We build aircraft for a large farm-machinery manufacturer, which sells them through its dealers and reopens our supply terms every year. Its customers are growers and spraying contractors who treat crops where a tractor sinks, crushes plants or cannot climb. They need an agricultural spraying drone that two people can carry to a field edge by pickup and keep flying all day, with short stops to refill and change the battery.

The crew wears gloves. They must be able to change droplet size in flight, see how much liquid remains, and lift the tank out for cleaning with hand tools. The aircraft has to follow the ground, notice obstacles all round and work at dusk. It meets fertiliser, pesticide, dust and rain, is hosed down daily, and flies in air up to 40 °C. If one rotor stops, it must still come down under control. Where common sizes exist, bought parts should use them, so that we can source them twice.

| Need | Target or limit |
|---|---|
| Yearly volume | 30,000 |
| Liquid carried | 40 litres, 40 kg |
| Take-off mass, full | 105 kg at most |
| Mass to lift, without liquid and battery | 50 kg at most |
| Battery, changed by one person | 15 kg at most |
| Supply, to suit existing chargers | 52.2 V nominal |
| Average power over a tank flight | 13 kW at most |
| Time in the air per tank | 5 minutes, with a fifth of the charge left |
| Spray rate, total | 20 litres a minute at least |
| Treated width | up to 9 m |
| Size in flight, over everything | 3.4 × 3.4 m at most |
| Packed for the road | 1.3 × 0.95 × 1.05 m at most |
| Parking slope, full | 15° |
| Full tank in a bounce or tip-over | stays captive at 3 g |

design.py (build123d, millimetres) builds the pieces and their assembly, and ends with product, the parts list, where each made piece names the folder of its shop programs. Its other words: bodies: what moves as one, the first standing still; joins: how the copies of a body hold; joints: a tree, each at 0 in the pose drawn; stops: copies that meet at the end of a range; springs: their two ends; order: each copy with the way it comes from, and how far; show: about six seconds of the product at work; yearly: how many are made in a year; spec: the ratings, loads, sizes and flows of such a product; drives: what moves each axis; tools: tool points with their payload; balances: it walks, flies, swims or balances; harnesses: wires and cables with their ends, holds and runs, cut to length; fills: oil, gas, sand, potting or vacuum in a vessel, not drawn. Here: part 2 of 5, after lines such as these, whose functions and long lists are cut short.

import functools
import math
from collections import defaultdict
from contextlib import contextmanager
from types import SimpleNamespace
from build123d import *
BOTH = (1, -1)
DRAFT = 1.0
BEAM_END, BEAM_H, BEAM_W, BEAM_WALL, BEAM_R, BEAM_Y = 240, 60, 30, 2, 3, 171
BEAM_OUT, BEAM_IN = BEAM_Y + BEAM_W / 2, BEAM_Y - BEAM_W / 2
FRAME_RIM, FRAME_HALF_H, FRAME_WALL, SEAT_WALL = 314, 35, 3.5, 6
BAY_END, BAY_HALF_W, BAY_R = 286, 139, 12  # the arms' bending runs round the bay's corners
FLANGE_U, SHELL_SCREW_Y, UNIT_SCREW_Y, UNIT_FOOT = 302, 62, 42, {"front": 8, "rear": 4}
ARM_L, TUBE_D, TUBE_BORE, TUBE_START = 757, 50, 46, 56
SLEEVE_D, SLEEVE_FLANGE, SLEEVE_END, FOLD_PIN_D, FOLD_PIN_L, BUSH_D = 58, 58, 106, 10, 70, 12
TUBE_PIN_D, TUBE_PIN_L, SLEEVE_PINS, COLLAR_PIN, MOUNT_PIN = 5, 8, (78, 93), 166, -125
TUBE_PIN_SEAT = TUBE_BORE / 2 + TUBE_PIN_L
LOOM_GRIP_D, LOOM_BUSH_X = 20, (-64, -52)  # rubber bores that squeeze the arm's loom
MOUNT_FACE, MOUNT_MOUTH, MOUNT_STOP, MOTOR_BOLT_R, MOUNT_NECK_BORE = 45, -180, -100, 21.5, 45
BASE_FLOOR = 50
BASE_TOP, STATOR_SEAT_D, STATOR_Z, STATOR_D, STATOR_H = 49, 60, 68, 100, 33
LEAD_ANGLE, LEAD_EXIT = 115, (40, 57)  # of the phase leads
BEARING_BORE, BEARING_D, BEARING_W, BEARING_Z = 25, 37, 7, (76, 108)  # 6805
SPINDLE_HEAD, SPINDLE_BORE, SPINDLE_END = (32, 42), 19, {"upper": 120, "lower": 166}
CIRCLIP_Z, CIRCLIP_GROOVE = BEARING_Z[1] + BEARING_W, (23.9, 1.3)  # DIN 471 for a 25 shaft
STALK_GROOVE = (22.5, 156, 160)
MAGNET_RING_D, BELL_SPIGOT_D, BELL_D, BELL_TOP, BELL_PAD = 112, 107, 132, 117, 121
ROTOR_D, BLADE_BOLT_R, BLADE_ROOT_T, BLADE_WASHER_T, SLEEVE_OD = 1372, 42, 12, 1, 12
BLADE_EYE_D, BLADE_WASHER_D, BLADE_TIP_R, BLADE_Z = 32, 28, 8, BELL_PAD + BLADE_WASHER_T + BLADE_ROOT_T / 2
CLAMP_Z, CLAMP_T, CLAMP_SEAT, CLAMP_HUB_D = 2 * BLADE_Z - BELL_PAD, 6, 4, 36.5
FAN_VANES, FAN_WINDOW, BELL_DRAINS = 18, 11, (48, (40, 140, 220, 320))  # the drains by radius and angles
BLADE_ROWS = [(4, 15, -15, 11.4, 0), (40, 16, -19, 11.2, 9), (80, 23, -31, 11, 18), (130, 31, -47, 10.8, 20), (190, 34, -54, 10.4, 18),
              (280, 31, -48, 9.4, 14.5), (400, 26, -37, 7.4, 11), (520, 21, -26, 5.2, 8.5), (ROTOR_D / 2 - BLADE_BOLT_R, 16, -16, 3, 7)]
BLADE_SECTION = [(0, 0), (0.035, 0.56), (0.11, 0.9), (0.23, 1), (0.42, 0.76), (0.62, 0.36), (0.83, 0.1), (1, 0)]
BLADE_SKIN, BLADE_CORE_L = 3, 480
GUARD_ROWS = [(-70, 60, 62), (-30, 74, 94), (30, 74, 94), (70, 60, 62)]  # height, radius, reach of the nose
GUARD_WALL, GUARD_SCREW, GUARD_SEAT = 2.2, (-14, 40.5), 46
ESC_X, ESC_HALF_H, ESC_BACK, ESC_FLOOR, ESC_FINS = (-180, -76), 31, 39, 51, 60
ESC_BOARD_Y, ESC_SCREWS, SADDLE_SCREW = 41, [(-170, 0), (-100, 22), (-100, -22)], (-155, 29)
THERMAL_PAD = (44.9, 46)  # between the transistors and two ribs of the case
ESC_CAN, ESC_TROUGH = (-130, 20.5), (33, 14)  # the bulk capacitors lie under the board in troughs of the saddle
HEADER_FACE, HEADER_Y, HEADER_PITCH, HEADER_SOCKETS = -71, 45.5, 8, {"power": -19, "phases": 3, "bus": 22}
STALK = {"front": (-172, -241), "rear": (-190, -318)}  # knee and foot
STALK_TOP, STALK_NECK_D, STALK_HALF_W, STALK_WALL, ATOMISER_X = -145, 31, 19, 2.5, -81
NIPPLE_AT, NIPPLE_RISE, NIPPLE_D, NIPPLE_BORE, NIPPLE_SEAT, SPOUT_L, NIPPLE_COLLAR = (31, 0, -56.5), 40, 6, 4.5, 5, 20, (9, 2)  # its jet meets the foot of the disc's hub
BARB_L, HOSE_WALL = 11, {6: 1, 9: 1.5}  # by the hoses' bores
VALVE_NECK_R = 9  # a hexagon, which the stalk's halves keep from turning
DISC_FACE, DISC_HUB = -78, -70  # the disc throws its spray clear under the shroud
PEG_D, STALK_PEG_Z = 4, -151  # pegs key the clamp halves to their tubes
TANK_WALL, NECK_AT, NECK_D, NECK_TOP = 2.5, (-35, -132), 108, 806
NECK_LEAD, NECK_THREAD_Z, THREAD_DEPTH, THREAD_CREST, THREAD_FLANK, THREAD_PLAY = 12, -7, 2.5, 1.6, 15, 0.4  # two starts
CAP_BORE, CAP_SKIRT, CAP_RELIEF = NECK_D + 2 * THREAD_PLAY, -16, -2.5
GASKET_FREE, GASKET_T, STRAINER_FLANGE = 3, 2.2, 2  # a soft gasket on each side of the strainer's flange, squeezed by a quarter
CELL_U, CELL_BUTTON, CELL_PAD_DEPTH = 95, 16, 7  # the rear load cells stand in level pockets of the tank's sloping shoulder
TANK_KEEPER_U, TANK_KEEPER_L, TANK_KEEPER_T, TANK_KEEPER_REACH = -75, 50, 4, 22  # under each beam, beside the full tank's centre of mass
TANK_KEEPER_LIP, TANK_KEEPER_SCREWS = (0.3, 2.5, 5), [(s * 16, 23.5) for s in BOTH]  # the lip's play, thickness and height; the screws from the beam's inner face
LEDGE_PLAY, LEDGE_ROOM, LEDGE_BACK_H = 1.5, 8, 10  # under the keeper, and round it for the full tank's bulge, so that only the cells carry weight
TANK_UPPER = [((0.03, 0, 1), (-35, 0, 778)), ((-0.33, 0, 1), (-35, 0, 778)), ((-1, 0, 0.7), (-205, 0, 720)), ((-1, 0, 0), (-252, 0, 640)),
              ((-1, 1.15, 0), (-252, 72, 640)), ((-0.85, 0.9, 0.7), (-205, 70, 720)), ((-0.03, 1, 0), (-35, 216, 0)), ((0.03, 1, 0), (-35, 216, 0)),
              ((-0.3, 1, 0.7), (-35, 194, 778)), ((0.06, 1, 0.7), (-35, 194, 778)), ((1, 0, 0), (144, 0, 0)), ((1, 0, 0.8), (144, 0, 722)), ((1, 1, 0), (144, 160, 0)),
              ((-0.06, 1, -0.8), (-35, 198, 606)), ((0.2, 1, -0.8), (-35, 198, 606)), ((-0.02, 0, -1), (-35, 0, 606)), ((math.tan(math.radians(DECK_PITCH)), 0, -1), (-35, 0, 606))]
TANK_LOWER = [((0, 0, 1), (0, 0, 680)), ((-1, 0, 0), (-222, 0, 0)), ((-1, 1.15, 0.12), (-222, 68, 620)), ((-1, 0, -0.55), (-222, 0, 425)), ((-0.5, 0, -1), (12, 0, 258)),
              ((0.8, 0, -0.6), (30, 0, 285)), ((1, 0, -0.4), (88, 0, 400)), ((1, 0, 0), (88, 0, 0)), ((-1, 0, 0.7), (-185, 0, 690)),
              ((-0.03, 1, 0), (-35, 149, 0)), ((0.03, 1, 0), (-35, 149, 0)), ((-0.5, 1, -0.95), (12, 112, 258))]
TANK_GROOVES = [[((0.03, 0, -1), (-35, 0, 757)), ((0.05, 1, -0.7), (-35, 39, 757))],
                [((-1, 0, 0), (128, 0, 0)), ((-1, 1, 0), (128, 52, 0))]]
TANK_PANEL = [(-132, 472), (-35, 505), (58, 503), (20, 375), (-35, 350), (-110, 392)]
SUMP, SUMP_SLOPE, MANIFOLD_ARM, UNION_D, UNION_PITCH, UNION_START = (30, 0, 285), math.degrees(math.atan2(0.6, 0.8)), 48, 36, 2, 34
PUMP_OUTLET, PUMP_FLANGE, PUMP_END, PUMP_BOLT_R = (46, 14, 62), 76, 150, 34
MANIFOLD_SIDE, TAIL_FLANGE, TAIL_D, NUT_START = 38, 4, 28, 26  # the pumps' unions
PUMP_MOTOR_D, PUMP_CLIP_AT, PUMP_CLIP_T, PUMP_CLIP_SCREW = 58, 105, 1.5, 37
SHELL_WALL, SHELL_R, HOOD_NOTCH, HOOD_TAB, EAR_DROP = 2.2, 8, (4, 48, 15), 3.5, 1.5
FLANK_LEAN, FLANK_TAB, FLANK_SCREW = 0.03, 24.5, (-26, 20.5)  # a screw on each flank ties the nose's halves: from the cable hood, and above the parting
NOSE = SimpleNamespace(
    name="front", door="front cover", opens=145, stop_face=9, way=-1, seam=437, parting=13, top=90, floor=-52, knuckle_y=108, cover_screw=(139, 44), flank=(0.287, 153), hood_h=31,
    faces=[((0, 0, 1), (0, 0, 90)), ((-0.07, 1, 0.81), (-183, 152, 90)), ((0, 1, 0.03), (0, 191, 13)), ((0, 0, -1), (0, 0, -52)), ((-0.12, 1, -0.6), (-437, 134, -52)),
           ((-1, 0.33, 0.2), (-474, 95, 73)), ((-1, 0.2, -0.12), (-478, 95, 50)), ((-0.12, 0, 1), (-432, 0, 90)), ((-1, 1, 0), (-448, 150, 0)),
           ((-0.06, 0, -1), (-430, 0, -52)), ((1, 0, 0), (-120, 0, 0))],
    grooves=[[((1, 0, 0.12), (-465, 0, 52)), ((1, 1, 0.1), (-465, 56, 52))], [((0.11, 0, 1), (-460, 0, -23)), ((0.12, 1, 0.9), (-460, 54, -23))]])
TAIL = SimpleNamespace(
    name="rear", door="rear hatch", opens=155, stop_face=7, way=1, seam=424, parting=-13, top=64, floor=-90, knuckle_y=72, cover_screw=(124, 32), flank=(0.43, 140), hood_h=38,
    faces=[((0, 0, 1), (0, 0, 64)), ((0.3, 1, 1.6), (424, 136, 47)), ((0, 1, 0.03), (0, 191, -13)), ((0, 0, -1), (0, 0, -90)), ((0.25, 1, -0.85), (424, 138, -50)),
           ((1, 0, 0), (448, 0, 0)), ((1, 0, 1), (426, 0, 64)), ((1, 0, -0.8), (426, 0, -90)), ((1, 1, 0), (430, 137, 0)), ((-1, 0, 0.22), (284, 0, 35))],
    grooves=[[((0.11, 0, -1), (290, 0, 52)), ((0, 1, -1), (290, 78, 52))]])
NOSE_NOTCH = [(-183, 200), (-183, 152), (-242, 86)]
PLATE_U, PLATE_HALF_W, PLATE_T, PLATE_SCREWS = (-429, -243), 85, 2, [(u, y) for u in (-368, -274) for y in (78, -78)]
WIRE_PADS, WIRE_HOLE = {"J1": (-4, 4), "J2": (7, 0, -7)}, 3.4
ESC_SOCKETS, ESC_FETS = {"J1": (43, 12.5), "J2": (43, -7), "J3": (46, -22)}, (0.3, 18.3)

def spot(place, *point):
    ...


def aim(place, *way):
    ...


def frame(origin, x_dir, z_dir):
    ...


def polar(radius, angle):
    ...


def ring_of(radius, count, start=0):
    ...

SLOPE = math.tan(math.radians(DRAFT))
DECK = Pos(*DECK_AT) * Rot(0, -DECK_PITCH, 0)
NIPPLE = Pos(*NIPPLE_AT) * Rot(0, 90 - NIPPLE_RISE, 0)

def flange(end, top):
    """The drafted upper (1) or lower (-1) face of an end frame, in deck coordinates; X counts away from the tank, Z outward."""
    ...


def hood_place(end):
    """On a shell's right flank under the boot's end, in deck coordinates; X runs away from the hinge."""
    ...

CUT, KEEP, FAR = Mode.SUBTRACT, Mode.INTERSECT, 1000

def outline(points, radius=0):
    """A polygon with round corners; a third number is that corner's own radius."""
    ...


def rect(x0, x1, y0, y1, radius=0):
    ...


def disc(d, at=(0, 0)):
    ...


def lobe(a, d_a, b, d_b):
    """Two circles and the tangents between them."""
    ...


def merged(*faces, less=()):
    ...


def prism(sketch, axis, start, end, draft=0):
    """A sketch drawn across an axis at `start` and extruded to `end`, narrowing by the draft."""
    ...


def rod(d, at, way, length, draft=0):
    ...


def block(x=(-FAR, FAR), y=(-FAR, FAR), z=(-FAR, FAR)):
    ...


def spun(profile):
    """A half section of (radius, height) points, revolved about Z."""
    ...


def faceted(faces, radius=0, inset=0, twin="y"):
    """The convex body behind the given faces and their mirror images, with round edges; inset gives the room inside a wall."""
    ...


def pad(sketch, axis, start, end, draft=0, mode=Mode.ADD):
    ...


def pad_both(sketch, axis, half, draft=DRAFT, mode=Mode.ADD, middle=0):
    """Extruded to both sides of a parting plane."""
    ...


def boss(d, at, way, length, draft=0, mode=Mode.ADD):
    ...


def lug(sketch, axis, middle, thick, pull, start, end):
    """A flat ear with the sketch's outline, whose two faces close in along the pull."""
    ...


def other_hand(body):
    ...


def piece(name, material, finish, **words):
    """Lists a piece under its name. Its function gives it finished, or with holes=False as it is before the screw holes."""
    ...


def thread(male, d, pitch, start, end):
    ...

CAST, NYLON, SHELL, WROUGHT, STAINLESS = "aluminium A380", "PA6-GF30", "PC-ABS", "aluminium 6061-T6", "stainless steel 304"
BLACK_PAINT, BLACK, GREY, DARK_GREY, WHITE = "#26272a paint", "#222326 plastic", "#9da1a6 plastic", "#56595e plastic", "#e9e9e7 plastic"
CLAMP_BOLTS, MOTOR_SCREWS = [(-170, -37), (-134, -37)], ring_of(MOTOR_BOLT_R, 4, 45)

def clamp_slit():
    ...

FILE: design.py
@piece("Motor mount", CAST, BLACK_PAINT)
def make_motor_mount():
    plan = outline([(-52, 0), (-51, 29), (-33, 43), (30, 43), (45, 22), (46, 0), (45, -22), (30, -43), (-33, -43), (-51, -29)])
    x, z = GUARD_SCREW
    half = [(-47, 36.5), (22, 36.5), (25, 41), (41, 41)]
    with BuildPart() as part:
        pad(plan, "z", -MOUNT_FACE, MOUNT_FACE)
        add([prism(outline(half + [(a, -b) for a, b in half[::-1]], 1.5), "y", s * 44, 0, DRAFT) for s in BOTH], mode=CUT)
        add([rod(7.8, (x, s * 40, t * z), (0, s, 0), GUARD_SEAT - 40, 2) for s in BOTH for t in BOTH])
        boss(SLEEVE_D, (MOUNT_MOUTH, 0, 0), "x", MOUNT_STOP - MOUNT_MOUTH + 4)
        boss(52, (MOUNT_STOP, 0, 0), "x", -49 - MOUNT_STOP)
        pad_both(disc(11, (MOUNT_PIN, 0)), "y", TUBE_PIN_SEAT)
        for t in BOTH:  # lugs for the saddles
            pad_both(rect(SADDLE_SCREW[0] - 5, SADDLE_SCREW[0] + 5, t * 21, t * 29.6, 1.5), "y", 35)
        for ear_x, _ in CLAMP_BOLTS:
            pad_both(rect(ear_x - 7, ear_x + 7, -43, -24, 3), "y", 9)
        boss(TUBE_D + 0.04, (MOUNT_MOUTH, 0, 0), "x", MOUNT_STOP - MOUNT_MOUTH, mode=CUT)
        boss(MOUNT_NECK_BORE, (MOUNT_STOP, 0, 0), "x", 60, DRAFT, CUT)
        add(clamp_slit(), mode=CUT)
        add([rod(SPINDLE_HEAD[0] + 0.4, (0, 0, t * MOUNT_FACE), (0, 0, -t), 12, DRAFT) for t in BOTH], mode=CUT)
    return part.part


def neck_radius(x):
    return MOUNT_NECK_BORE / 2 - (x - MOUNT_STOP) * SLOPE


@piece("Loom bush", "rubber EPDM", "black rubber")
def make_loom_bush():  # grips the loom in the mount's neck
    start, end = LOOM_BUSH_X
    bore, length = LOOM_GRIP_D / 2, end - start
    with BuildPart() as part:
        add(spun([(bore + 1.5, 0), (neck_radius(start), 0), (neck_radius(end), length), (neck_radius(end) - 2.5, length), (neck_radius(end) - 2.8, 3.5, 1),
                  (bore + 3.3, 3.5, 1), (bore + 3, length), (bore, length), (bore + 0.1, 3)]))
    return part.part


@piece("Motor base", CAST, "aluminium")
def make_motor_base():
    seat, top = STATOR_SEAT_D / 2 - 0.02, STATOR_Z + STATOR_H
    with BuildPart() as part:
        add(spun([(12.5, MOUNT_FACE), (46, MOUNT_FACE), (45.8, BASE_TOP), (32.4, BASE_TOP, 1), (32, STATOR_Z), (seat, STATOR_Z), (seat, top - 0.5), (seat - 0.5, top),
                  (27.5, top), (26.6, BASE_FLOOR, 0.8), (16.4, BASE_FLOOR, 0.8), (16, BEARING_Z[0] - 3), (14.3, BEARING_Z[0] - 2), (14.2, BEARING_Z[0]), (12.5, BEARING_Z[0])]))
    return part.part


def spindle_profile(which):
    """Outside of the fixed hollow spindle, from its tip to its head."""
    end, r = SPINDLE_END[which], BEARING_BORE / 2
    journal, seat = r - 0.007, r + 0.03  # g6, so that the standing inner rings slide on, and tight in the base
    return [(r - 0.6, end), (journal, end - 1), (journal, BEARING_Z[0] - 1), (seat, BEARING_Z[0] - 2), (seat, MOUNT_FACE), (SPINDLE_HEAD[0] / 2, MOUNT_FACE), (SPINDLE_HEAD[0] / 2, SPINDLE_HEAD[1])]


def spindle_grooves(which):
    return [(CIRCLIP_GROOVE[0], CIRCLIP_Z, CIRCLIP_Z + CIRCLIP_GROOVE[1])] + [STALK_GROOVE] * (which == "lower")


def spindle(which):
    with BuildPart() as part:
        add(spun([(SPINDLE_BORE / 2, SPINDLE_END[which]), *spindle_profile(which), (SPINDLE_BORE / 2, SPINDLE_HEAD[1])]))
        for d, low, high in spindle_grooves(which):
            add(spun([(d / 2, low), (20, low), (20, high), (d / 2, high)]), mode=CUT)
    return part.part


@piece("Upper spindle", "aluminium 7075-T6", "aluminium")
def make_upper_spindle():
    return spindle("upper")


@piece("Lower spindle", "aluminium 7075-T6", "aluminium")
def make_lower_spindle():
    return spindle("lower")


MOTOR = "frameless brushless outrunner motor 10033, 36 slots 42 poles, 48 rpm/V, 52 V 4000 W"


@piece("Stator", "copper", "copper", bought=MOTOR, grams=760)
def make_stator():
    with BuildPart() as part:
        with BuildSketch(Plane.XY.offset(STATOR_Z)):
            Circle(STATOR_D / 2)
            Circle(STATOR_SEAT_D / 2, mode=CUT)
        extrude(amount=STATOR_H)
        add(spun([(35, STATOR_Z - 4, 2), (47, STATOR_Z - 4, 2), (47, STATOR_Z + STATOR_H + 3.5, 2), (35, STATOR_Z + STATOR_H + 3.5, 2)]))
        with BuildSketch(Plane.XY.offset(STATOR_Z - 4)):  # the cooling air rises between the coils
            with PolarLocations(STATOR_D / 2, 36):
                Rectangle(20, 2)
        extrude(amount=STATOR_H + 8, mode=CUT)
        add(block((35.5, LEAD_EXIT[0]), (-8, 8), (LEAD_EXIT[1] - 3.5, STATOR_Z)).rotate(Axis.Z, LEAD_ANGLE))
    return part.part


MAGNET_RING_TOP = 109


@piece("Magnet ring", "steel", BLACK_PAINT, bought=MOTOR, grams=330)
def make_magnet_ring():
    with BuildPart() as part:
        with BuildSketch(Plane.XY.offset(STATOR_Z - 1)):
            Circle(MAGNET_RING_D / 2)
            Circle(BELL_SPIGOT_D / 2, mode=CUT)
        extrude(amount=MAGNET_RING_TOP - STATOR_Z + 1)
        with BuildSketch(Plane.XY.offset(STATOR_Z)):
            with PolarLocations(STATOR_D / 2 + 2.3, 42):
                Rectangle(3.4, 6.2)
        extrude(amount=STATOR_H)
    return part.part


BELL_SPIGOT_Z, BELL_SHOULDER_D = 103, 34
BEARING_SEAT = BEARING_D - 0.028  # P6 for C3 bearings, with retaining compound: the outer rings stay fast at 90 C


def fan_windows():
    """Between the vanes, over the magnet ring: the bell draws air up through the stator and throws it out here."""
    window = prism(rect(48, 58, -FAN_WINDOW / 2, FAN_WINDOW / 2), "z", BELL_TOP - 3, BELL_SPIGOT_Z - 1, -2)
    return [window.rotate(Axis.Z, 360 * k / FAN_VANES) for k in range(FAN_VANES)]


@piece("Motor bell", CAST, BLACK_PAINT)
def make_motor_bell():
    low, high, seat, spigot, under = BEARING_Z[0], BEARING_Z[1], BEARING_SEAT / 2, BELL_SPIGOT_D / 2 - 0.02, BELL_TOP - 3
    with BuildPart() as part:
        add(spun([(seat, low), (21.6, low), (22.4, under, 1.5), (50, under, 1), (50.4, BELL_SPIGOT_Z), (spigot, BELL_SPIGOT_Z), (spigot, MAGNET_RING_TOP), (55.6, MAGNET_RING_TOP),
                  (55.8, under), (BELL_D / 2, under), (BELL_D / 2 - 0.3, BELL_TOP - 1), (56, BELL_TOP), (seat, BELL_TOP), (seat, high), (BELL_SHOULDER_D / 2, high),
                  (BELL_SHOULDER_D / 2, low + BEARING_W), (seat, low + BEARING_W)]))
        add(fan_windows(), mode=CUT)
        vane = prism(rect(21, BELL_D / 2 - 0.5, -1, 1), "z", under, MAGNET_RING_TOP + 1, 3)
        add([vane.rotate(Axis.Z, 360 * (k + 0.5) / FAN_VANES) for k in range(FAN_VANES)])
        for s in BOTH:
            boss(BLADE_WASHER_D + 0.4, (s * BLADE_BOLT_R, 0, BELL_TOP - 1), "z", BELL_PAD - BELL_TOP + 1, 3)
            boss(15, (s * BLADE_BOLT_R, 0, under), "-z", 8, 2)
    return part.part


@piece("Blade clamp", CAST, BLACK_PAINT)
def make_blade_clamp():
    plan = merged(disc(54), lobe((-BLADE_BOLT_R, 0), BLADE_EYE_D, (BLADE_BOLT_R, 0), BLADE_EYE_D))
    with BuildPart() as part:
        pad(plan.fillet_2d(20, [corner for corner in plan.vertices() if abs(corner.X) < 30]), "z", 0, CLAMP_T, 5)
        fillet(part.edges().group_by(Axis.Z)[-1], 1.5)
        boss(42, (0, 0, CLAMP_T), "z", 3, 10)
        boss(CLAMP_HUB_D, (0, 0, 0), "-z", 11, DRAFT)  # the blades fold against this hub
        add([rod(32, (0, 0, 0), (0, 0, s), 12, -2) for s in BOTH], mode=CUT)
        add([rod(17, (s * BLADE_BOLT_R, 0, CLAMP_SEAT), "z", CLAMP_T, -5) for s in BOTH], mode=CUT)
    return part.part


@piece("Hub cap", NYLON, BLACK)
def make_hub_cap():
    with BuildPart() as part:
        add(spun([(0, 2), (19.5, 2, 1), (20, 0), (16.25, 0), (16.04, -6), (14.4, -6), (14.2, 0), (0, 0)]))
    return part.part


def blade_stations(count=22):
    """Rows at even steps along the blade, on a smooth curve through the given ones."""
    rows, stations = BLADE_ROWS, []
    near = [(rows[max(k - 1, 0)], rows[min(k + 1, len(rows) - 1)]) for k in range(len(rows))]
    slopes = [[(v - u) / (b[0] - a[0]) for u, v in zip(a, b)] for a, b in near]
    for i in range(count):
        x = rows[0][0] + (rows[-1][0] - rows[0][0]) * i / (count - 1)
        k = max(j for j in range(len(rows) - 1) if rows[j][0] <= x)
        h = rows[k + 1][0] - rows[k][0]
        t = (x - rows[k][0]) / h
        stations.append([(1 + 2 * t) * (1 - t) ** 2 * a + t * (1 - t) ** 2 * h * p + t * t * (3 - 2 * t) * b + t * t * (t - 1) * h * q
                         for a, b, p, q in zip(rows[k], rows[k + 1], slopes[k], slopes[k + 1])])
    return stations


def aerofoil(station, face, section=BLADE_SECTION, skin=0):
    """Points from the leading to the trailing edge on the upper face (1), the camber line (0) or the lower face (-1)."""
    x, lead, trail, thick, pitch = station
    chord, points = lead - trail, []
    land = 0.9 + 9 * math.exp(-x / 40)
    for s, share in section:
        y = lead - s * chord
        camber = 0.16 * chord * s * (1 - s) * (1 - math.exp(-(x - BLADE_ROWS[0][0]) / 60))
        half = max((land + (thick - land) * share) / 2 - skin, skin / 4)
        points.append(Vector(x, y, y * math.tan(math.radians(pitch)) + camber + face * half))
    return points


def core_aerofoil(station, face):
    """The core fills what is too thick to mould in one shot: the front half of the chord, and all of it at the root."""
    root = math.exp(-station[0] / 60)
    return aerofoil(station, face, [(0.06, 0.7), *BLADE_SECTION[3:5], (0.56 + 0.36 * root, 0.48 - 0.46 * root)], BLADE_SKIN)


def blade_loft(stations, points, skin):
    sections = []
    for station in stations:
        upper, lower = points(station, 1), points(station, -1)[::-1]
        sections.append(Face(Wire([Edge.make_spline(upper), Edge.make_line(upper[-1], lower[0]), Edge.make_spline(lower), Edge.make_line(lower[-1], upper[0])])))
    with BuildPart() as part:
        loft(sections)
        add([rod(BLADE_EYE_D - 2 * skin, (0, 0, 0), (0, 0, s), BLADE_ROOT_T / 2 - skin, DRAFT).rotate(Axis.Z, 90) for s in BOTH])
        boss(SLEEVE_OD + 0.2, (0, 0, -BLADE_ROOT_T), "z", 2 * BLADE_ROOT_T, mode=CUT)
    return part.part


BLADE_STOCK = "PBT-GF30", "#d9d8d4 plastic"


@piece("CCW blade core", *BLADE_STOCK)
def make_ccw_blade_core():  # the first of the solid blade's two shots
    return blade_loft([station for station in blade_stations() if station[0] < BLADE_CORE_L], core_aerofoil, BLADE_SKIN)


@piece("CW blade core", *BLADE_STOCK)
def make_cw_blade_core():
    return other_hand(make_ccw_blade_core())


@functools.cache
def whole_blade():
    with BuildPart() as part:
        add(blade_loft(blade_stations(), aerofoil, 0))
        tip, half = BLADE_ROWS[-1][0] + 0.5, BLADE_ROWS[-1][1] + 1
        add(block(x=(tip - BLADE_TIP_R, tip + 1)) - prism(rect(0, tip, -half, half, BLADE_TIP_R), "z", -9, 9), mode=CUT)
    return part.part


@piece("CCW blade", *BLADE_STOCK)
def make_ccw_blade():
    with BuildPart() as part:
        add(whole_blade())
        add(make_ccw_blade_core(), mode=CUT)
    return part.part


@piece("CW blade", *BLADE_STOCK)
def make_cw_blade():
    return other_hand(make_ccw_blade())


def plain_ring(outer, bore, height):
    with BuildPart() as part:
        with BuildSketch():
            Circle(outer / 2)
            Circle(bore / 2, mode=CUT)
        extrude(amount=height)
    return part.part


@piece("Blade sleeve", STAINLESS, "stainless steel", bought="spacer sleeve 12 x 8.4 x 14, A2", grams=6.4)
def make_blade_sleeve():
    return plain_ring(SLEEVE_OD, 8.4, CLAMP_Z - BELL_PAD)


@piece("Blade washer", "PTFE", WHITE, bought="PTFE thrust washer 12.2 x 28 x 1.1", grams=1.2)
def make_blade_washer():  # as the bolt squeezes it, down to the sleeve's length
    return plain_ring(BLADE_WASHER_D, SLEEVE_OD + 0.2, BLADE_WASHER_T)


def guard_body(inset):
    rows = [(z + math.copysign(inset, z) * 0.01 * (abs(z) > 50), r - inset, nose - inset) for z, r, nose in GUARD_ROWS]
    if not inset:  # the seam round its waist
        _, r, nose = rows[1]
        rows[2:2] = [(-0.6, r, nose), (0, r - 0.5, nose - 0.5), (0.6, r, nose)]
    egg = Solid.make_loft([lobe((0, 0), 2 * r, (nose - 34 + inset, 0), 2 * (34 - inset)).outer_wire().moved(Pos(0, 0, z)) for z, r, nose in rows], ruled=True)
    shoulder = faceted([((1, 0, 0), (-28, 0, 0)), ((-1, 0, 0), (-130, 0, 0)), ((-0.12, 1, 0), (-82, 56.5, 0)), ((0, SLOPE, 1), (0, 0, 34.5))], 5, inset, twin="yz")
    return egg.fuse(shoulder)


@piece("Pod guard", NYLON, "#333437 plastic")
def make_pod_guard():
    x, z = GUARD_SCREW
    with BuildPart() as part:
        add(guard_body(0))
        add(guard_body(GUARD_WALL).cut(*[rod(12.5, (x, GUARD_SEAT, t * z), "y", 30, -DRAFT) for t in BOTH]), mode=CUT)
        add([rod(8.6, (x, GUARD_SEAT + 2.5, t * z), "y", 30, -DRAFT) for t in BOTH], mode=CUT)
        add(block(x=(-82, FAR), y=(0, FAR)), mode=KEEP)
    return part.part


def saddle_body(inset):
    return faceted([((0, 1, 0), (0, ESC_BACK, 0)), ((0, SLOPE, 1), (0, 0, 31.8))], inset + 0.5, inset, twin="z")


def saddle_slots():
    return [prism(rect(x - 2.5, x + 2.5, -50, 50), "y", 10, 31, 2) for x in (-108, -99, -90)]


def saddle_troughs(wall):
    """Round the capacitors: their rooms, or with a wall their outsides."""
    (x, z), (length, width) = ESC_CAN, ESC_TROUGH
    return [prism(rect(x - length / 2 - wall, x + length / 2 + wall, s * (z - width / 2 - wall), s * (z + width / 2 + 1.6 * wall), 1), "y", ESC_BACK, ESC_BOARD_Y - width + 0.6 - wall, DRAFT) for s in BOTH]


@piece("Controller saddle", NYLON, BLACK)
def make_controller_saddle():  # the floor of the controller's housing; its tongue is bedded in silicone inside the case's rim
    tongue = merged(rect(ESC_X[0] + 2.5, ESC_X[1] - 2.2, 2.5 - ESC_HALF_H, ESC_HALF_H - 2.5, 1.8), less=[rect(ESC_X[0] + 3.5, 0, 3.4 - ESC_HALF_H, ESC_HALF_H - 3.4, 0.8)])
    with BuildPart() as part:
        add(saddle_body(0))
        add(saddle_body(2.2), mode=CUT)
        pad(rect(*ESC_X, -50, 50), "y", 11, 45, DRAFT, KEEP)
        add(saddle_slots(), mode=CUT)
        add(saddle_troughs(1.6))
        add(saddle_troughs(0), mode=CUT)
        pad(tongue, "y", ESC_BACK, ESC_BACK + 1.2, 2)
        add([rod(7, (x, ESC_BACK, z), "y", ESC_BOARD_Y - ESC_BACK, 2) for x, z in ESC_SCREWS])
    return part.part


def controller_room():
    return prism(rect(ESC_X[0] + 2.2, ESC_X[1] + 30, 2.2 - ESC_HALF_H, ESC_HALF_H - 2.2, 2), "y", ESC_BACK, ESC_FLOOR, 2)


@piece("Controller case", CAST, BLACK_PAINT)
def make_controller_case():
    with BuildPart() as part:
        pad(rect(*ESC_X, -ESC_HALF_H, ESC_HALF_H, 1.5), "y", ESC_BACK, ESC_FLOOR + 2.2, 2)
        add(controller_room(), mode=CUT)
        add([prism(rect(x - 1.1, x + 1.1, -29, 29), "y", ESC_FLOOR + 2, ESC_FINS, 3) for x in range(-162, -86, 5)])
        add([prism(rect(x - 2.5, x + 2.5, -18, 18, 1), "y", ESC_FLOOR + 0.5, THERMAL_PAD[1], 2) for x in (ESC_BOARD.position.X + fet for fet in ESC_FETS)])
        add([rod(7.5, (x, ESC_FLOOR + 0.5, z), "-y", ESC_FLOOR - ESC_BOARD_Y - 1.1, 2) for x, z in ESC_SCREWS])
    return part.part


@piece("Controller header", "PBT-GF30", BLACK, bought="sealed right-angle board header: five 5 mm bullet sockets of 80 A, one M5 4-pole loop-through socket with poles 1-3 and 2-4 bridged, silicone rim seal", grams=16)
def make_controller_header():  # shuts the mouth of the case
    back = ESC_BOARD.position.X + ESC_BOARD_SPAN[1]
    with BuildPart() as part:
        add(controller_room() & block(x=(back, HEADER_FACE)))
        for ref, offsets in WIRE_PADS.items():
            for offset in offsets:
                x, y, z = spot(ESC_BOARD * Pos(*ESC_SOCKETS[ref]), 0, offset, -1)
                boss(WIRE_HOLE - 0.1, (x, y, z), "y", HEADER_Y + 1 - y)
                add(block((x, back), (HEADER_Y - 2, HEADER_Y + 1), (z - 1.5, z + 1.5)))
        x, y, z = spot(ESC_BOARD, *ESC_SOCKETS["J3"], 1.6)
        add([block((x, back), (y, y + 0.5), (z + s * 0.8, z + s * 1.7)) for s in BOTH])
    return part.part


@piece("Thermal pad", "silicone", "#7fa6c9 plastic", bought="thermal pad 10 x 36 x 1.5, 3 W/mK", grams=1)
def make_thermal_pad():  # squeezed by a quarter
    with BuildPart() as part:
        pad(rect(-5, 5, -18, 18), "y", *THERMAL_PAD)
    return part.part


@piece("Controller lens", "PC", "clear")
def make_controller_lens():
    with BuildPart() as part:
        pad(rect(-6, 6, -28, 28, 3), "y", 0, 7, 5)
        pad(rect(-4, 4, -26, 26, 1.5), "y", 0, 5, 5, CUT)
    return part.part


def bare_board(x0, x1, y0, y1, thick):
    with BuildPart() as part:
        extrude(rect(x0, x1, y0, y1), thick)
    return part.part


ESC_BOARD = frame((sum(ESC_X) / 2, ESC_BOARD_Y, 0), (1, 0, 0), (0, 1, 0))
ESC_BOARD_SPAN, MODULE_BOARD_SPAN = (-48, 50, -27, 27), (-23.5, 23.5, -20.5, 20.5)


@piece("Controller board", "FR4", "green")
def make_controller_board():
    return bare_board(*ESC_BOARD_SPAN, 1.6)


# ---------------------------------------------------------------- sprayer

def stalk_screws(end):
    knee, foot = STALK[end]
    return [(-24, knee - 16, 0), (ATOMISER_X - 11.5, foot + 13, 2)]


def stalk_plan(end):
    knee, foot = STALK[end]
    return outline([(-26, knee), (20, knee), (20, knee - 54), (-19, knee - 54), (ATOMISER_X + 40, foot), (ATOMISER_X - 24, foot), (ATOMISER_X - 24, foot + 22)], 7)


def stalk_rooms(end):
    """The inside of a half, and its seats for spindle, valve and atomiser."""
    (knee, foot), (groove_d, near, far), bore = STALK[end], STALK_GROOVE, BEARING_BORE / 2
    room = prism(Face(stalk_plan(end).outer_wire().offset_2d(-STALK_WALL)), "y", 0, STALK_HALF_W - STALK_WALL, 2)
    rib = [(bore, -near - 0.1), (groove_d / 2 + 0.1, -near - 0.25), (groove_d / 2 + 0.1, 0.25 - far), (bore, 0.1 - far)]
    return [room.fillet(3, room.faces().sort_by(Axis.Y)[-1].edges()), spun([(0, STALK_TOP + 5), (bore, STALK_TOP + 4), *rib, (bore, knee - 7), (0, knee - 7)]),
            prism(outline(ring_of(VALVE_NECK_R + 0.05, 6)), "z", knee - 58, knee - 48), rod(16.4, (ATOMISER_X + 3, 0, foot - 3), "z", 8), block(x=(ATOMISER_X - 17.5, ATOMISER_X), y=(-1, 2.1), z=(foot - 3, foot + 5))]


def stalk_half(end):
    knee = STALK[end][0]
    with BuildPart() as part:
        pad(stalk_plan(end), "y", 0, STALK_HALF_W, 2)
        fillet(part.faces().sort_by(Axis.Y)[-1].edges(), 5.5)
        add(spun([(0, STALK_TOP + 2), (STALK_NECK_D / 2, STALK_TOP - 0.5), (STALK_NECK_D / 2, knee - 4), (0, knee - 4)]))
        add(stalk_rooms(end), mode=CUT)
        add(block(y=(-FAR, 0)), mode=CUT)
        boss(PEG_D, (0, BEARING_BORE / 2 + 1, STALK_PEG_Z), "-y", 3.5, DRAFT)
    return part.part


def stalk_shell(end):
    with BuildPart() as part:
        add(other_hand(stalk_half(end)))
        add([rod(7.5, (x, 1.5 - STALK_HALF_W, z), "y", STALK_HALF_W - 1.5 - gap, DRAFT) for x, z, gap in stalk_screws(end)])
    return part.part


def stalk_cover(end):
    with BuildPart() as part:
        add(stalk_half(end))
        for x, z, gap in stalk_screws(end):
            boss(11, (x, STALK_HALF_W - 1.5, z), "-y", STALK_HALF_W - 1.5 - gap, DRAFT)
            boss(7.4, (x, STALK_HALF_W, z), "-y", STALK_HALF_W - 2.5 - gap, DRAFT, CUT)
    return part.part


@piece("Front stalk shell", NYLON, BLACK)
def make_front_stalk_shell():
    return stalk_shell("front")


@piece("Front stalk cover", NYLON, BLACK)
def make_front_stalk_cover():
    return stalk_cover("front")


@piece("Rear stalk shell", NYLON, BLACK)
def make_rear_stalk_shell():
    return stalk_shell("rear")


@piece("Rear stalk cover", NYLON, BLACK)
def make_rear_stalk_cover():
    return stalk_cover("rear")


@piece("Stalk band", STAINLESS, "blackened steel", bought="low-profile stepless band clamp 31 x 9 x 0.6, stainless", grams=4, flexible=True)
def make_stalk_band():  # holds the halves shut round the spindle
    return plain_ring(STALK_NECK_D + 1.2, STALK_NECK_D, 9)


def barb(bore):
    """Half section of a tail for a hose of this bore, from its root to its tip: the shank stretches the hose, and a ridge stands beyond the clip."""
    r = bore / 2
    return [(r + 0.2, 0), (r + 0.2, BARB_L - 4.2), (r + 0.7, BARB_L - 4), (r - 0.1, BARB_L)]


def hose_clip(bore):  # drawn as one with the end of the hose that it squeezes
    r = bore / 2 + HOSE_WALL[bore]
    with BuildPart() as part:
        add(spun([*barb(bore), (r, BARB_L), (r + 0.6, BARB_L - 4), (r + 0.2, 6.2), (r + 0.8, 6.2), (r + 0.8, 1), (r + 0.2, 1), (r + 0.2, 0)]))
        pad(rect(-2.5, 2.5, r + 0.2, r + 3.4, 1), "z", 1, 6.2)
    return part.part


@piece("Hose clip", STAINLESS, "stainless steel", bought="one-ear hose clamp 9.5 x 5, stainless", grams=1)
def make_hose_clip():
    return hose_clip(6)


@piece("Pump hose clip", STAINLESS, "stainless steel", bought="one-ear hose clamp 13.3 x 5, stainless", grams=1.5)
def make_pump_hose_clip():
    return hose_clip(9)


VALVE_PORTS = [Pos(0, 0, 22), Pos(0, 0, -7) * Rot(180, 0, 0)]


@piece("Spray valve", "PP", BLACK, bought="solenoid valve, normally closed, 12 V 4 W, barbs for 6 mm bore", grams=85)
def make_spray_valve():
    top, bottom = (port.position.Z for port in VALVE_PORTS)
    with BuildPart() as part:
        add(spun([(2, top), (12, top, 1), (12, STALK_WALL + 0.45), (7, STALK_WALL + 0.45), (7, 0), (10, 0), (10, bottom, 1), (2, bottom)]))
        pad(outline(ring_of(VALVE_NECK_R, 6)), "z", 0, STALK_WALL + 0.45)
        add([spun([(2, 0), *barb(6), (2, BARB_L)]).moved(port) for port in VALVE_PORTS])
    return part.part


def nipple_profile():
    """From the barb's tip to the spout's; the shank is a press fit in the housing."""
    (collar_d, collar), r = NIPPLE_COLLAR, NIPPLE_D / 2 + 0.04
    return [*[(a, z + collar) for a, z in barb(6)[::-1]], (collar_d / 2, collar), (collar_d / 2, 0), (r, 0), (r, -SPOUT_L)]


@piece("Feed nipple", "stainless steel 303", "stainless steel")
def make_feed_nipple():
    with BuildPart() as part:
        add(spun([*nipple_profile(), (NIPPLE_BORE / 2, -SPOUT_L), (NIPPLE_BORE / 2, NIPPLE_COLLAR[1] + BARB_L)]))
    return part.part


@piece("Atomiser housing", "PP-GF30", BLACK)
def make_atomiser_housing():
    with BuildPart() as part:
        add(spun([(0, 0), (24.5, 0, 3), (25.7, -62, 1), (39.6, -65, 2), (40, -74), (37.6, -74), (37.3, -67, 0.5), (23.3, -64, 2), (22.1, -2.6, 0.8), (0, -2.6)]))
        add([prism(outline([(s * 20.05, -2), (s * 23, -2), (s * 24, -46), (s * 20.5, -46)]), "x", -5, 5) & prism(rect(-3.5, 3.5, -30, 30), "z", -2, -47, 0.6) for s in BOTH])
        boss(16.2, (3, 0, 0), "z", 5, DRAFT)
        boss(12, (3, 0, -3), "z", 9, DRAFT, CUT)
        pad(rect(-17, -6.5, -2.05, 2.05, 0.8), "z", 0, 18, 0.5)
        add(prism(rect(23.4, 35.5, -6, 6, 1), "z", -64.5, -48, DRAFT) & block(z=(-FAR, 0)).moved(NIPPLE))
        add(prism(rect(20, 33, -3.7, 3.7), "z", -68, -48, DRAFT) & block(z=(-FAR, -NIPPLE_SEAT)).moved(NIPPLE), mode=CUT)
    return part.part


ATOMISER = "sealed brushless atomiser motor with driver, 52 V 150 W, 14000 rpm"

@piece("Atomiser motor", "aluminium", BLACK_PAINT, bought=ATOMISER, grams=170)
def make_atomiser_motor():
    with BuildPart() as part:
        add(spun([(0, -2.6), (20, -2.6, 1), (20, -50, 1), (7, -50), (7, -54), (3.05, -54), (3.05, -30), (0, -30)]))
    return part.part


def d_flat(d, flat):
    return merged(disc(d), less=[rect(flat, d, -d, d)])


@piece("Atomiser shaft", STAINLESS, "stainless steel", bought=ATOMISER, grams=9)
def make_atomiser_shaft():
    with BuildPart() as part:
        pad(disc(6), "z", -30, DISC_HUB)
        pad(d_flat(6, 2.3), "z", DISC_HUB, DISC_FACE)
    return part.part


@piece("Spray disc", "acetal (POM)", DARK_GREY)
def make_spray_disc():
    with BuildPart() as part:
        add(spun([(0, DISC_FACE - 2), (35, DISC_FACE - 2), (34.9, DISC_FACE), (5.6, DISC_FACE, 1), (5.4, DISC_HUB), (0, DISC_HUB)]))
        add(spun([(13, DISC_FACE), (14.5, DISC_FACE), (14.3, DISC_FACE + 3), (13.2, DISC_FACE + 3)]))  # the liquid fills this cup and spills evenly all round
        rib = prism(rect(14, 34, -0.7, 0.7), "z", DISC_FACE, DISC_FACE + 2.8, 2)
        add([rib.rotate(Axis.Z, 15 * k) for k in range(24)])
        pad(d_flat(6.15, 2.38), "z", DISC_HUB, DISC_FACE, mode=CUT)
    return part.part


# ---------------------------------------------------------------- tank and pumps

def blended(body, others, radius, cut=False):
    """Adds or cuts the others, and rounds the edges where they meet the body."""
    whole = (body.cut(*others) if cut else body.fuse(*others)).solid()
    return whole.fillet(radius, new_edges(body, *others, combined=whole))


def tank_ledge(x):
    """Height of the tank's shoulder, which lies on the load cells."""
    (nx, _, _), (x0, _, z0) = TANK_UPPER[-2 if x < NECK_AT[0] else -1]
    return z0 + nx * (x - x0)


CELL_X = spot(DECK, CELL_U + 3, 0, BEAM_H / 2 + 13).X
CELL_PAD = Pos(CELL_X, BEAM_Y, tank_ledge(CELL_X) + CELL_PAD_DEPTH) * Rot(0, -DRAFT, 0)


def cell_pocket(inset):
    """Its roof lies on the cell's button, and its walls keep the tank from moving aft or sideways."""
    half = CELL_BUTTON / 2 + 1
    return faceted([((0, 0, 1), (0, 0, 0)), ((-1, 0, 0.05), (-half, 0, 0)), ((-2 * SLOPE, 1, 0.05), (0, half, 0)), ((1, 0, 0), (62, 0, 0)), ((0, 0, -1), (0, 0, -20))], 2, -inset).moved(CELL_PAD)


TANK_KEEPER = DECK * Pos(TANK_KEEPER_U, BEAM_IN, -BEAM_H / 2)


def keeper_recess(inset):  # behind the side beam
    """Its floor is the ledge that the keeper catches. It widens forward and runs out there, so that it drains and leaves the mould."""
    corner = spot(TANK_KEEPER, TANK_KEEPER_L / 2 + LEDGE_ROOM, -TANK_KEEPER_REACH - LEDGE_ROOM, -TANK_KEEPER_T - LEDGE_PLAY)
    return faceted([(aim(DECK, 0, 0, -1), corner), ((0.03, -1, 0), corner), ((1, 0, 0), corner), ((0.06, -1, 1.3), corner + Vector(0, 0, LEDGE_BACK_H)),
                    ((0, 1, 0), (0, BEAM_IN, 0)), TANK_LOWER[1]], 3, -inset, twin="")


def tank_body(inset, neck_top):
    parting = Plane.YZ.offset(NECK_AT[0])
    groove = faceted(TANK_GROOVES[0], 8, -inset).split(parting, Keep.BOTTOM).solid()
    upper = faceted(TANK_UPPER, 11, inset).cut(groove.fuse(groove.mirror(parting)), faceted(TANK_GROOVES[1], 8, -inset)).solid()
    rims = [(((a[1] - b[1]) / math.dist(a, b), 1.6, (b[0] - a[0]) / math.dist(a, b)), (a[0], 148, a[1])) for a, b in zip(TANK_PANEL, TANK_PANEL[1:] + TANK_PANEL[:1])]
    panel = faceted([((s * 0.03, 1, 0), (NECK_AT[0], 151.5, 0)) for s in BOTH] + rims + [((0, -1, 0), (0, 141 - 2 * inset, 0))], 0, inset, twin="")
    neck = spun([(0, 735), (58 - inset, 735), (58 - inset, 783 - 0.27 * inset, 3 - inset), (NECK_D / 2 - inset, 790 - 0.27 * inset, 10 + inset), (NECK_D / 2 - inset, neck_top), (0, neck_top)])
    body = blended(blended(upper, [faceted(TANK_LOWER, 11, inset)], 3 + inset), [neck.moved(Pos(*NECK_AT) * Rot(0, 0, 90))], 2 + inset)
    body = blended(body, both_sides(keeper_recess(inset)), 2 * TANK_WALL - inset, cut=True)
    return blended(body, both_sides(cell_pocket(inset)), 3 - inset, cut=True).fuse(*both_sides(panel))


def thread_ribs(root, crest, half, level, turns):
    """Both starts of the filler's thread; `half` is half the width of its crest."""
    foot = half + (crest - root) * math.tan(math.radians(THREAD_FLANK))
    section = outline([(root, -foot), (crest, -half), (crest, half), (root, foot)]).outer_wire().moved(Plane.XZ.location)
    rib = Solid.make_loft([section.moved(Pos(0, 0, level + NECK_LEAD * turn / 360) * Rot(0, 0, turn)) for turn in turns])
    return [rib, rib.rotate(Axis.Z, 180)]


def neck_thread():
    """It stops short of the mould's parting on both sides."""
    return [rib.moved(Pos(*NECK_AT, NECK_TOP)) for rib in thread_ribs(NECK_D / 2 - 0.3, NECK_D / 2 + THREAD_DEPTH, THREAD_CREST / 2, NECK_THREAD_Z, range(-70, 71, 10))]


@piece("Tank", "HDPE", WHITE)
def make_tank():
    with BuildPart() as part:
        add(tank_body(0, NECK_TOP))
        add(neck_thread())
        add(tank_body(TANK_WALL, NECK_TOP + 1), mode=CUT)
    return part.part


def tank_keeper_section():
    """An angle: its long leg lies under the beam and reaches over the tank's ledge, and its lip stops at the beam's outer face."""
    play, thick, height = TANK_KEEPER_LIP
    tip, lip = -TANK_KEEPER_REACH, BEAM_W + play
    return outline([(tip, 0, 1.5), (tip, -TANK_KEEPER_T, 1.5), (lip + thick, -TANK_KEEPER_T, 2), (lip + thick, height), (lip, height), (lip, 0)], 1)


@piece("Tank keeper", WROUGHT, BLACK_PAINT)
def make_tank_keeper():  # holds the tank down in a bounce or a tip-over, and is unscrewed to lift it out
    with BuildPart() as part:
        pad(tank_keeper_section(), "x", -TANK_KEEPER_L / 2, TANK_KEEPER_L / 2)
    return part.part


STRAINER_SPIGOT = NECK_D - 2 * TANK_WALL - 0.6
CAP_GROOVE, CAP_ROOF = THREAD_CREST + 0.4, STRAINER_FLANGE + GASKET_T
CAP_GROOVE_Z = NECK_THREAD_Z - GASKET_T + (CAP_GROOVE - THREAD_CREST) / 2 + THREAD_PLAY * math.tan(math.radians(THREAD_FLANK))  # drawn tight against the neck's lower flanks


def cap_lip():  # the gasket is stretched over it
    return plain_ring(STRAINER_SPIGOT, STRAINER_SPIGOT - 3, 1.8).moved(Pos(0, 0, CAP_ROOF - 1.8))


def cap_blank():
    r, wall = CAP_BORE / 2, CAP_BORE / 2 + THREAD_DEPTH
    with BuildPart() as part:
        add(spun([(r, CAP_SKIRT), (wall + 2.6, CAP_SKIRT), (wall + 2.2, CAP_ROOF + 2.6, 2), (34, CAP_ROOF + 2.6), (32, 10, 1), (0, 10), (0, 7.4), (30.5, 7.4), (32.5, CAP_ROOF), (r, CAP_ROOF)]))
        grip = prism(rect(wall + 1, wall + 5.5, -1.5, 1.5, 0.8), "z", CAP_SKIRT, 5, DRAFT)
        add([grip.rotate(Axis.Z, 30 * k + 15) for k in range(12)])
        spoke = prism(rect(32.5, wall - 0.5, -1.1, 1.1), "z", 6.5, 9.5, 2)
        add([spoke.rotate(Axis.Z, 60 * k + 15) for k in range(6)])
    return part.part


@piece("Tank cap", "PP", "#3a3836 plastic")
def make_tank_cap():  # its thread is turned rather than moulded on an unscrewing core
    root = CAP_BORE / 2 + THREAD_DEPTH
    with BuildPart() as part:
        add([cap_blank(), cap_lip()])
        boss(2 * root + 0.2, (0, 0, CAP_RELIEF), "z", 4, mode=CUT)
        for level, way in ((CAP_SKIRT, "z"), (CAP_RELIEF, "-z")):  # chamfers take the feather edges off the thread's ends
            boss(2 * root + 0.2, (0, 0, level), way, THREAD_DEPTH + 0.5, 45, mode=CUT)
        add(thread_ribs(CAP_BORE / 2 - 0.3, root, CAP_GROOVE / 2, CAP_GROOVE_Z, range(-275, 256, 10)), mode=CUT)
    return part.part


@piece("Cap vent", "PP", DARK_GREY, bought="snap-in breather valve 12 mm", grams=4)
def make_cap_vent():
    with BuildPart() as part:
        add(spun([(0, -1), (4.8, -1), (4.8, -6), (5.6, -6), (6.4, -2.7), (5.97, -2.7), (5.97, 0), (11, 0), (11, 4, 1.5), (0, 4)]))
    return part.part


@piece("Filler gasket", "rubber EPDM", "black rubber", bought="closed-cell EPDM sponge rubber gasket 106 x 100 x 3, skinned", grams=1)
def make_filler_gasket():  # drawn stretched by 2% onto its spigot, at its free thickness; about 100 N squeeze it
    return plain_ring(NECK_D, STRAINER_SPIGOT - 0.4, GASKET_FREE).translate((0, 0, (GASKET_T - GASKET_FREE) / 2))


def strainer_room():
    return spun([(0, STRAINER_FLANGE), (STRAINER_SPIGOT / 2 - 1.6, STRAINER_FLANGE), (STRAINER_SPIGOT / 2 - 1.8, -8), (32, -60), (0, -60)])


@piece("Filler strainer", "PP", BLACK)
def make_filler_strainer():  # its spigot centres the flange on the neck
    with BuildPart() as part:
        add(spun([(0, STRAINER_FLANGE), (NECK_D / 2, STRAINER_FLANGE), (NECK_D / 2 - 0.1, 0), (STRAINER_SPIGOT / 2, 0), (STRAINER_SPIGOT / 2 - 0.1, -8.3), (33.2, -62), (0, -62)]))
        add(strainer_room(), mode=CUT)
        add([prism(rect(20, 52, -1.6, 1.6), "z", -63, -20, DRAFT).rotate(Axis.Z, 10 + 20 * k) for k in range(18)], mode=CUT)
    return part.part


@piece("Outlet strainer", "PP", WHITE, bought="strainer cartridge 27.6 x 97, 50 mesh stainless gauze", grams=12)
def make_outlet_strainer():
    with BuildPart() as part:
        add(plain_ring(27.6, 24.6, 97))
        add([prism(rect(-8, 8, 8, 89, 2), axis, -20, 20) for axis in "xy"], mode=CUT)
    return part.part


MANIFOLD_THREADS = [((1, 0, 0), MANIFOLD_ARM, UNION_START - UNION_PITCH), *[((0, s, 0), MANIFOLD_SIDE, NUT_START - UNION_PITCH) for s in BOTH]]


@piece("Pump manifold", "HDPE", BLACK, threads=[thread(True, UNION_D, UNION_PITCH, Vector(way) * tip, Vector(way) * root) for way, tip, root in MANIFOLD_THREADS])
def make_pump_manifold():
    with BuildPart() as part:
        boss(UNION_D, (-MANIFOLD_ARM, 0, 0), "x", 2 * MANIFOLD_ARM)
        boss(UNION_D + 2, (0, -20, 0), "y", 40)
        boss(UNION_D, (0, -MANIFOLD_SIDE, 0), "y", 2 * MANIFOLD_SIDE)
        add([rod(25, (0, s * MANIFOLD_SIDE, 0), (0, -s, 0), MANIFOLD_SIDE, 0.6) for s in BOTH], mode=CUT)
        add([rod(29, (s * MANIFOLD_ARM, 0, 0), (-s, 0, 0), MANIFOLD_ARM, 0.6) for s in BOTH], mode=CUT)
    return part.part


UNION_SEAT = MANIFOLD_ARM + 1.6  # screwed home on its step, it squeezes a 2 mm O-ring by a fifth
UNION_BORE = [(0, UNION_START), (UNION_D / 2, UNION_START), (UNION_D / 2, MANIFOLD_ARM), (16.86, MANIFOLD_ARM), (16.86, UNION_SEAT)]
UNION_THREAD = [thread(False, UNION_D, UNION_PITCH, (0, 0, UNION_START), (0, 0, MANIFOLD_ARM))]  # turned rather than moulded


@piece("Drain cap", "PP", BLACK, threads=UNION_THREAD)
def make_drain_cap():
    with BuildPart() as part:
        boss(UNION_D + 6.5, (0, 0, UNION_START), "z", UNION_SEAT + 3 - UNION_START, DRAFT)
        add([rod(6, (*at, UNION_START), "z", 17, DRAFT) for at in ring_of(21.3, 6)])
        add(spun([*UNION_BORE, (0, UNION_SEAT)]), mode=CUT)
    return part.part


PUMP_BOLTS, IMPELLER_NOSE = ring_of(PUMP_BOLT_R, 3, 60), 59


@piece("Union nut", "PP-GF30", BLACK, threads=[thread(False, UNION_D, UNION_PITCH, (0, 0, NUT_START), (0, 0, MANIFOLD_SIDE + TAIL_FLANGE))])
def make_union_nut():  # its thread is turned rather than moulded
    lip = MANIFOLD_SIDE + TAIL_FLANGE
    with BuildPart() as part:
        add(spun([(UNION_D / 2, NUT_START), (21.4, NUT_START), (21.1, lip + 3.5, 1.5), (TAIL_D / 2 + 0.2, lip + 3.5), (TAIL_D / 2 + 0.3, lip), (UNION_D / 2, lip)]))
        add([rod(5, (*at, NUT_START), "z", lip + 1 - NUT_START, DRAFT) for at in ring_of(22, 10, 18)])
    return part.part


@piece("Union tail", "PP-GF30", BLACK)
def make_union_tail():  # spin-welded to the casing with the nut on it; the groove in its face squeezes a 2 mm O-ring by a quarter
    face, r = MANIFOLD_SIDE, TAIL_D / 2
    with BuildPart() as part:
        add(spun([(10.9, face), (12.85, face), (12.9, face + 1.5), (15.4, face + 1.5), (15.45, face), (16.6, face), (16.5, face + TAIL_FLANGE), (r, face + TAIL_FLANGE),
                  (r - 0.1, UNION_SEAT), (12.5, UNION_SEAT), (12.45, UNION_SEAT + 3), (10.7, UNION_SEAT + 3)]))
    return part.part


OUTLET_BARB = frame(Vector(PUMP_OUTLET) - Vector(BARB_L, 0, 0), (0, 1, 0), (1, 0, 0))


@piece("Pump casing", "PP-GF30", BLACK)
def make_pump_casing():
    tip, offset, level = PUMP_OUTLET
    with BuildPart() as part:
        add(spun([(0, UNION_SEAT), (28.8, UNION_SEAT, 2), (29.1, level), (28.8, PUMP_FLANGE), (0, PUMP_FLANGE)]))
        add([prism(lobe(at, 8, (at[0] * 0.8, at[1] * 0.8), 5), "z", level, PUMP_FLANGE, DRAFT) for at in PUMP_BOLTS])
        boss(12, (10, offset, level), "x", tip - BARB_L - 10)
        add(spun([(0, 0), *barb(9), (0, BARB_L)]).moved(OUTLET_BARB))
        add(spun([(0, UNION_SEAT), (12.5, UNION_SEAT), (12.45, UNION_SEAT + 3), (25.5, UNION_SEAT + 3), (25.72, PUMP_FLANGE), (0, PUMP_FLANGE)]), mode=CUT)
    return part.part


@piece("Pump clip", STAINLESS, "blackened steel", bought="rubber-lined P-clip DIN 3016, 58 x 12, stainless", grams=22)
def make_pump_clip():
    r = PUMP_MOTOR_D / 2 + PUMP_CLIP_T
    with BuildPart() as part:
        pad(merged(disc(2 * r), rect(0, PUMP_CLIP_SCREW + 6, -r, 2 - r), less=[disc(PUMP_MOTOR_D)]), "z", -6, 6)
    return part.part


PUMP_SEAT_H = MANIFOLD_ARM - PUMP_MOTOR_D / 2 - PUMP_CLIP_T


@piece("Pump seat", "HDPE", BLACK)
def make_pump_seat():  # welded to the tank, so that no pump hangs on the manifold
    with BuildPart() as part:
        pad(rect(-12, PUMP_CLIP_SCREW + 5, -7.5, 7.5, 4), "z", 0, PUMP_SEAT_H, DRAFT)
        add([prism(rect(x, x + 19.5, -5, 5, 1.5), "z", 0, PUMP_SEAT_H - 2.5, DRAFT) for x in (-9.5, 12)], mode=CUT)
        pad(rect(PUMP_CLIP_SCREW - 3.5, PUMP_CLIP_SCREW + 2.5, -5, 5, 1.5), "z", 0, PUMP_SEAT_H - 9, DRAFT, CUT)
    return part.part


@piece("Impeller", "PP-GF30", WHITE)
def make_impeller():
    with BuildPart() as part:
        add(spun([(0, 69), (23, 69), (22.9, 66.5), (6.6, 66.5, 1), (6.4, IMPELLER_NOSE), (0, IMPELLER_NOSE)]))
        vane = prism(rect(9, 22, -3.2, -1), "z", 66.5, 54, DRAFT)
        add([vane.rotate(Axis.Z, 60 * k) for k in range(6)])
        pad(d_flat(8.15, 3.08), "z", 69, 61, mode=CUT)
    return part.part


PUMP_MOTOR = "canned magnetic-drive pump motor with driver, 52 V 200 W"


@piece("Pump motor", "aluminium", BLACK_PAINT, bought=PUMP_MOTOR, grams=380)
def make_pump_motor():
    with BuildPart() as part:
        add(spun([(12.1, 70), (25.5, 70), (25.5, 71.5), (24, 71.5), (24, 74.2), (25.5, 74.2), (25.5, PUMP_FLANGE), (PUMP_MOTOR_D / 2, PUMP_FLANGE), (PUMP_MOTOR_D / 2, 112, 2), (26, 114), (26, PUMP_END, 1), (0, PUMP_END), (0, 100), (12.1, 100)]))
        add([prism(lobe(at, 9, (at[0] * 0.7, at[1] * 0.7), 14), "z", PUMP_FLANGE, PUMP_FLANGE + 4) for at in PUMP_BOLTS])
    return part.part


@piece("Pump rotor", "PP", DARK_GREY, bought=PUMP_MOTOR, grams=60)
def make_pump_rotor():
    with BuildPart() as part:
        boss(24, (0, 0, 69), "z", 31)
        pad(d_flat(8, 3), "z", 69, 61)
    return part.part


@piece("Pump guard", "PP-GF30", "#3b3d42 plastic")
def make_pump_guard():
    plan = outline([(34, -36), (34, 36), (-20, 33), (-46, 10), (-46, -10), (-20, -33)], 9)
    with BuildPart() as part:
        pad(plan, "z", PUMP_END - 16, PUMP_END + 2.5, 5)
        pad(Face(plan.outer_wire().offset_2d(-2.5)), "z", PUMP_END - 16, PUMP_END, 5, CUT)
    return part.part


# ---------------------------------------------------------------- nose and tail shells

ENDS = {"front": NOSE, "rear": TAIL}


@functools.cache
def skin(name, inset):
    """The nose or the tail as one solid, or the room inside it."""
    end = ENDS[name]
    flanks = [((end.way * end.flank[0], 1, FLANK_LEAN * s), (end.way * end.seam, end.flank[1], end.parting)) for s in BOTH]
    return blended(faceted(end.faces + flanks, SHELL_R, inset), [faceted(groove, 6, -inset) for groove in end.grooves], 5 - inset, cut=True)


def both_sides(shape):
    return [shape, shape.mirror(Plane.XZ)]


def cable_notches(end):
    near, far, half = HOOD_NOTCH
    notch = outline([(near, 0), (near + 4, half, 4), (far - 4, half, 4), (far, 0), (far - 4, -half, 4), (near + 4, -half, 4)])
    return both_sides(prism(notch, "z", -8, 5).moved(hood_place(end)))


def shell_half(end, top, inside=(), well_draft=2):
    """The upper (1) or lower (-1) half between the end frame and the cover, with its screw wells and cable notches."""
    way, seat = end.way, flange(end.name, top)
    wells = [(spot(seat, FLANGE_U, s * SHELL_SCREW_Y, 0), aim(seat, 0, 0, 1)) for s in BOTH]
    with BuildPart() as part:
        add(skin(end.name, 0))
        add(skin(end.name, SHELL_WALL).cut(*[rod(14, at, up, 70, -well_draft) for at, up in wells], *inside), mode=CUT)
        add([rod(10, at + up * 2.5, up, 70, -well_draft) for at, up in wells], mode=CUT)
        add(block(x=(0, way * end.seam), z=(end.parting, top * FAR)), mode=KEEP)
        add(cable_notches(end), mode=CUT)
    return part.part


def cover_lugs(end, lean=DRAFT):
    y, w = end.cover_screw
    tip = prism(rect(end.way * (end.seam - 6), end.way * (end.seam + 4), y - 3.5, y + 3.5), "z", w - 4.5, end.top, -lean)
    return both_sides(tip)


def hinge_pin_at(end):
    return end.way * (end.seam + 5), end.floor - 5


def cover_stop(end):
    """Outward and up from the hinge pin: the tip of the belly's ears, which the open cover lies on."""
    (normal, point), (u, w) = end.faces[end.stop_face], hinge_pin_at(end)
    normal = Vector(normal).normalized()
    turn = math.degrees(math.atan2(-normal.Z, -end.way * normal.X)) - end.opens
    return tuple(Vector(polar(normal.dot(Vector(u, 0, w) - Vector(point)), turn)) + Vector(polar(7, turn - 90)))[:2]


def belly(end, clear):
    """`clear`: where the outer corners end, short of the leg sockets."""
    way, (u, w) = end.way, hinge_pin_at(end)
    (out, down), top = cover_stop(end), end.floor - EAR_DROP - w
    ear = outline([(u + way * a, w + b) for a, b in ((-20, 6), (-5.2, 6), (-5.2, top), (3.9, top), (3.78, -2), (out, down), (out - 3, down + 0.6))])
    doubler = prism(rect(way * (end.seam - 21), way * (end.seam + 4), end.knuckle_y - 21, end.knuckle_y + 21, 2), "z", end.floor, end.floor + 3.4, 10)  # behind the ears
    with BuildPart() as part:
        add(shell_half(end, -1, both_sides(doubler)))
        add(block(x=(0, way * (FRAME_RIM + 1)), z=(-FRAME_HALF_H - 0.3, FAR)).cut(*[rod(18, (way * FLANGE_U, s * SHELL_SCREW_Y, -40), "z", 10) for s in BOTH]), mode=CUT)
        add(block(x=(0, way * (BAY_END + 4))), mode=CUT)
        add(both_sides(prism(outline([(0, 108), (way * (FRAME_RIM + 2), 108), (way * clear, 135), (way * clear, 250), (0, 250)]), "z", -120, 60)), mode=CUT)
        add([lug(ear, "y", s * end.knuckle_y + t * 15, 3.6, "z", end.floor + 1, w + down - 1) for s in BOTH for t in BOTH])
    return part.part


def end_cover(end, inside=()):
    way, (y, w) = end.way, end.cover_screw
    wells = [((way * end.seam, s * y, w), (way, 0, 0)) for s in BOTH]
    knuckle = outline([(way * end.seam, end.floor + 1.8), (way * (end.seam + 9.5), end.floor + (12 if end is TAIL else 1.6)), (way * (end.seam + 9.5), end.floor - 8.6, 3.5), (way * end.seam, end.floor - 9)])
    with BuildPart() as part:
        add(skin(end.name, 0))
        add([lug(knuckle, "y", s * end.knuckle_y + t * 10.9, 4, "x", way * end.seam, way * (end.seam + 10)) for s in BOTH for t in (1, 0, -1)])
        add(skin(end.name, SHELL_WALL).cut(*[rod(11, at, out, 40, -DRAFT) for at, out in wells], *inside), mode=CUT)
        add([rod(7, Vector(at) + Vector(out) * 2.5, out, 40, -DRAFT) for at, out in wells], mode=CUT)
        add(block(x=(way * end.seam, way * FAR)), mode=KEEP)
    return part.part


@piece("Nose shell", SHELL, GREY)
def make_nose_shell():
    with BuildPart() as part:
        add(shell_half(NOSE, 1, cover_lugs(NOSE) + [rod(7, (u, y, NOSE.top), "-z", 11, DRAFT) for u, y in PLATE_SCREWS]))
        add(block(x=(-FRAME_RIM - 1, 0), z=(-FAR, FRAME_HALF_H + 2)).cut(block(y=(-100, 100))), mode=CUT)
        pad(outline([(0, 200), *NOSE_NOTCH, *[(u, -y) for u, y in NOSE_NOTCH[::-1]], (0, -200)]), "z", 0, 120, mode=CUT)
        pad(outline([(-418, -74), (-386, -74), (-380, -40), (-316, -40), (-316, 40), (-380, 40), (-386, 74), (-418, 74)], 4), "z", 80, 100, mode=CUT)
    return part.part
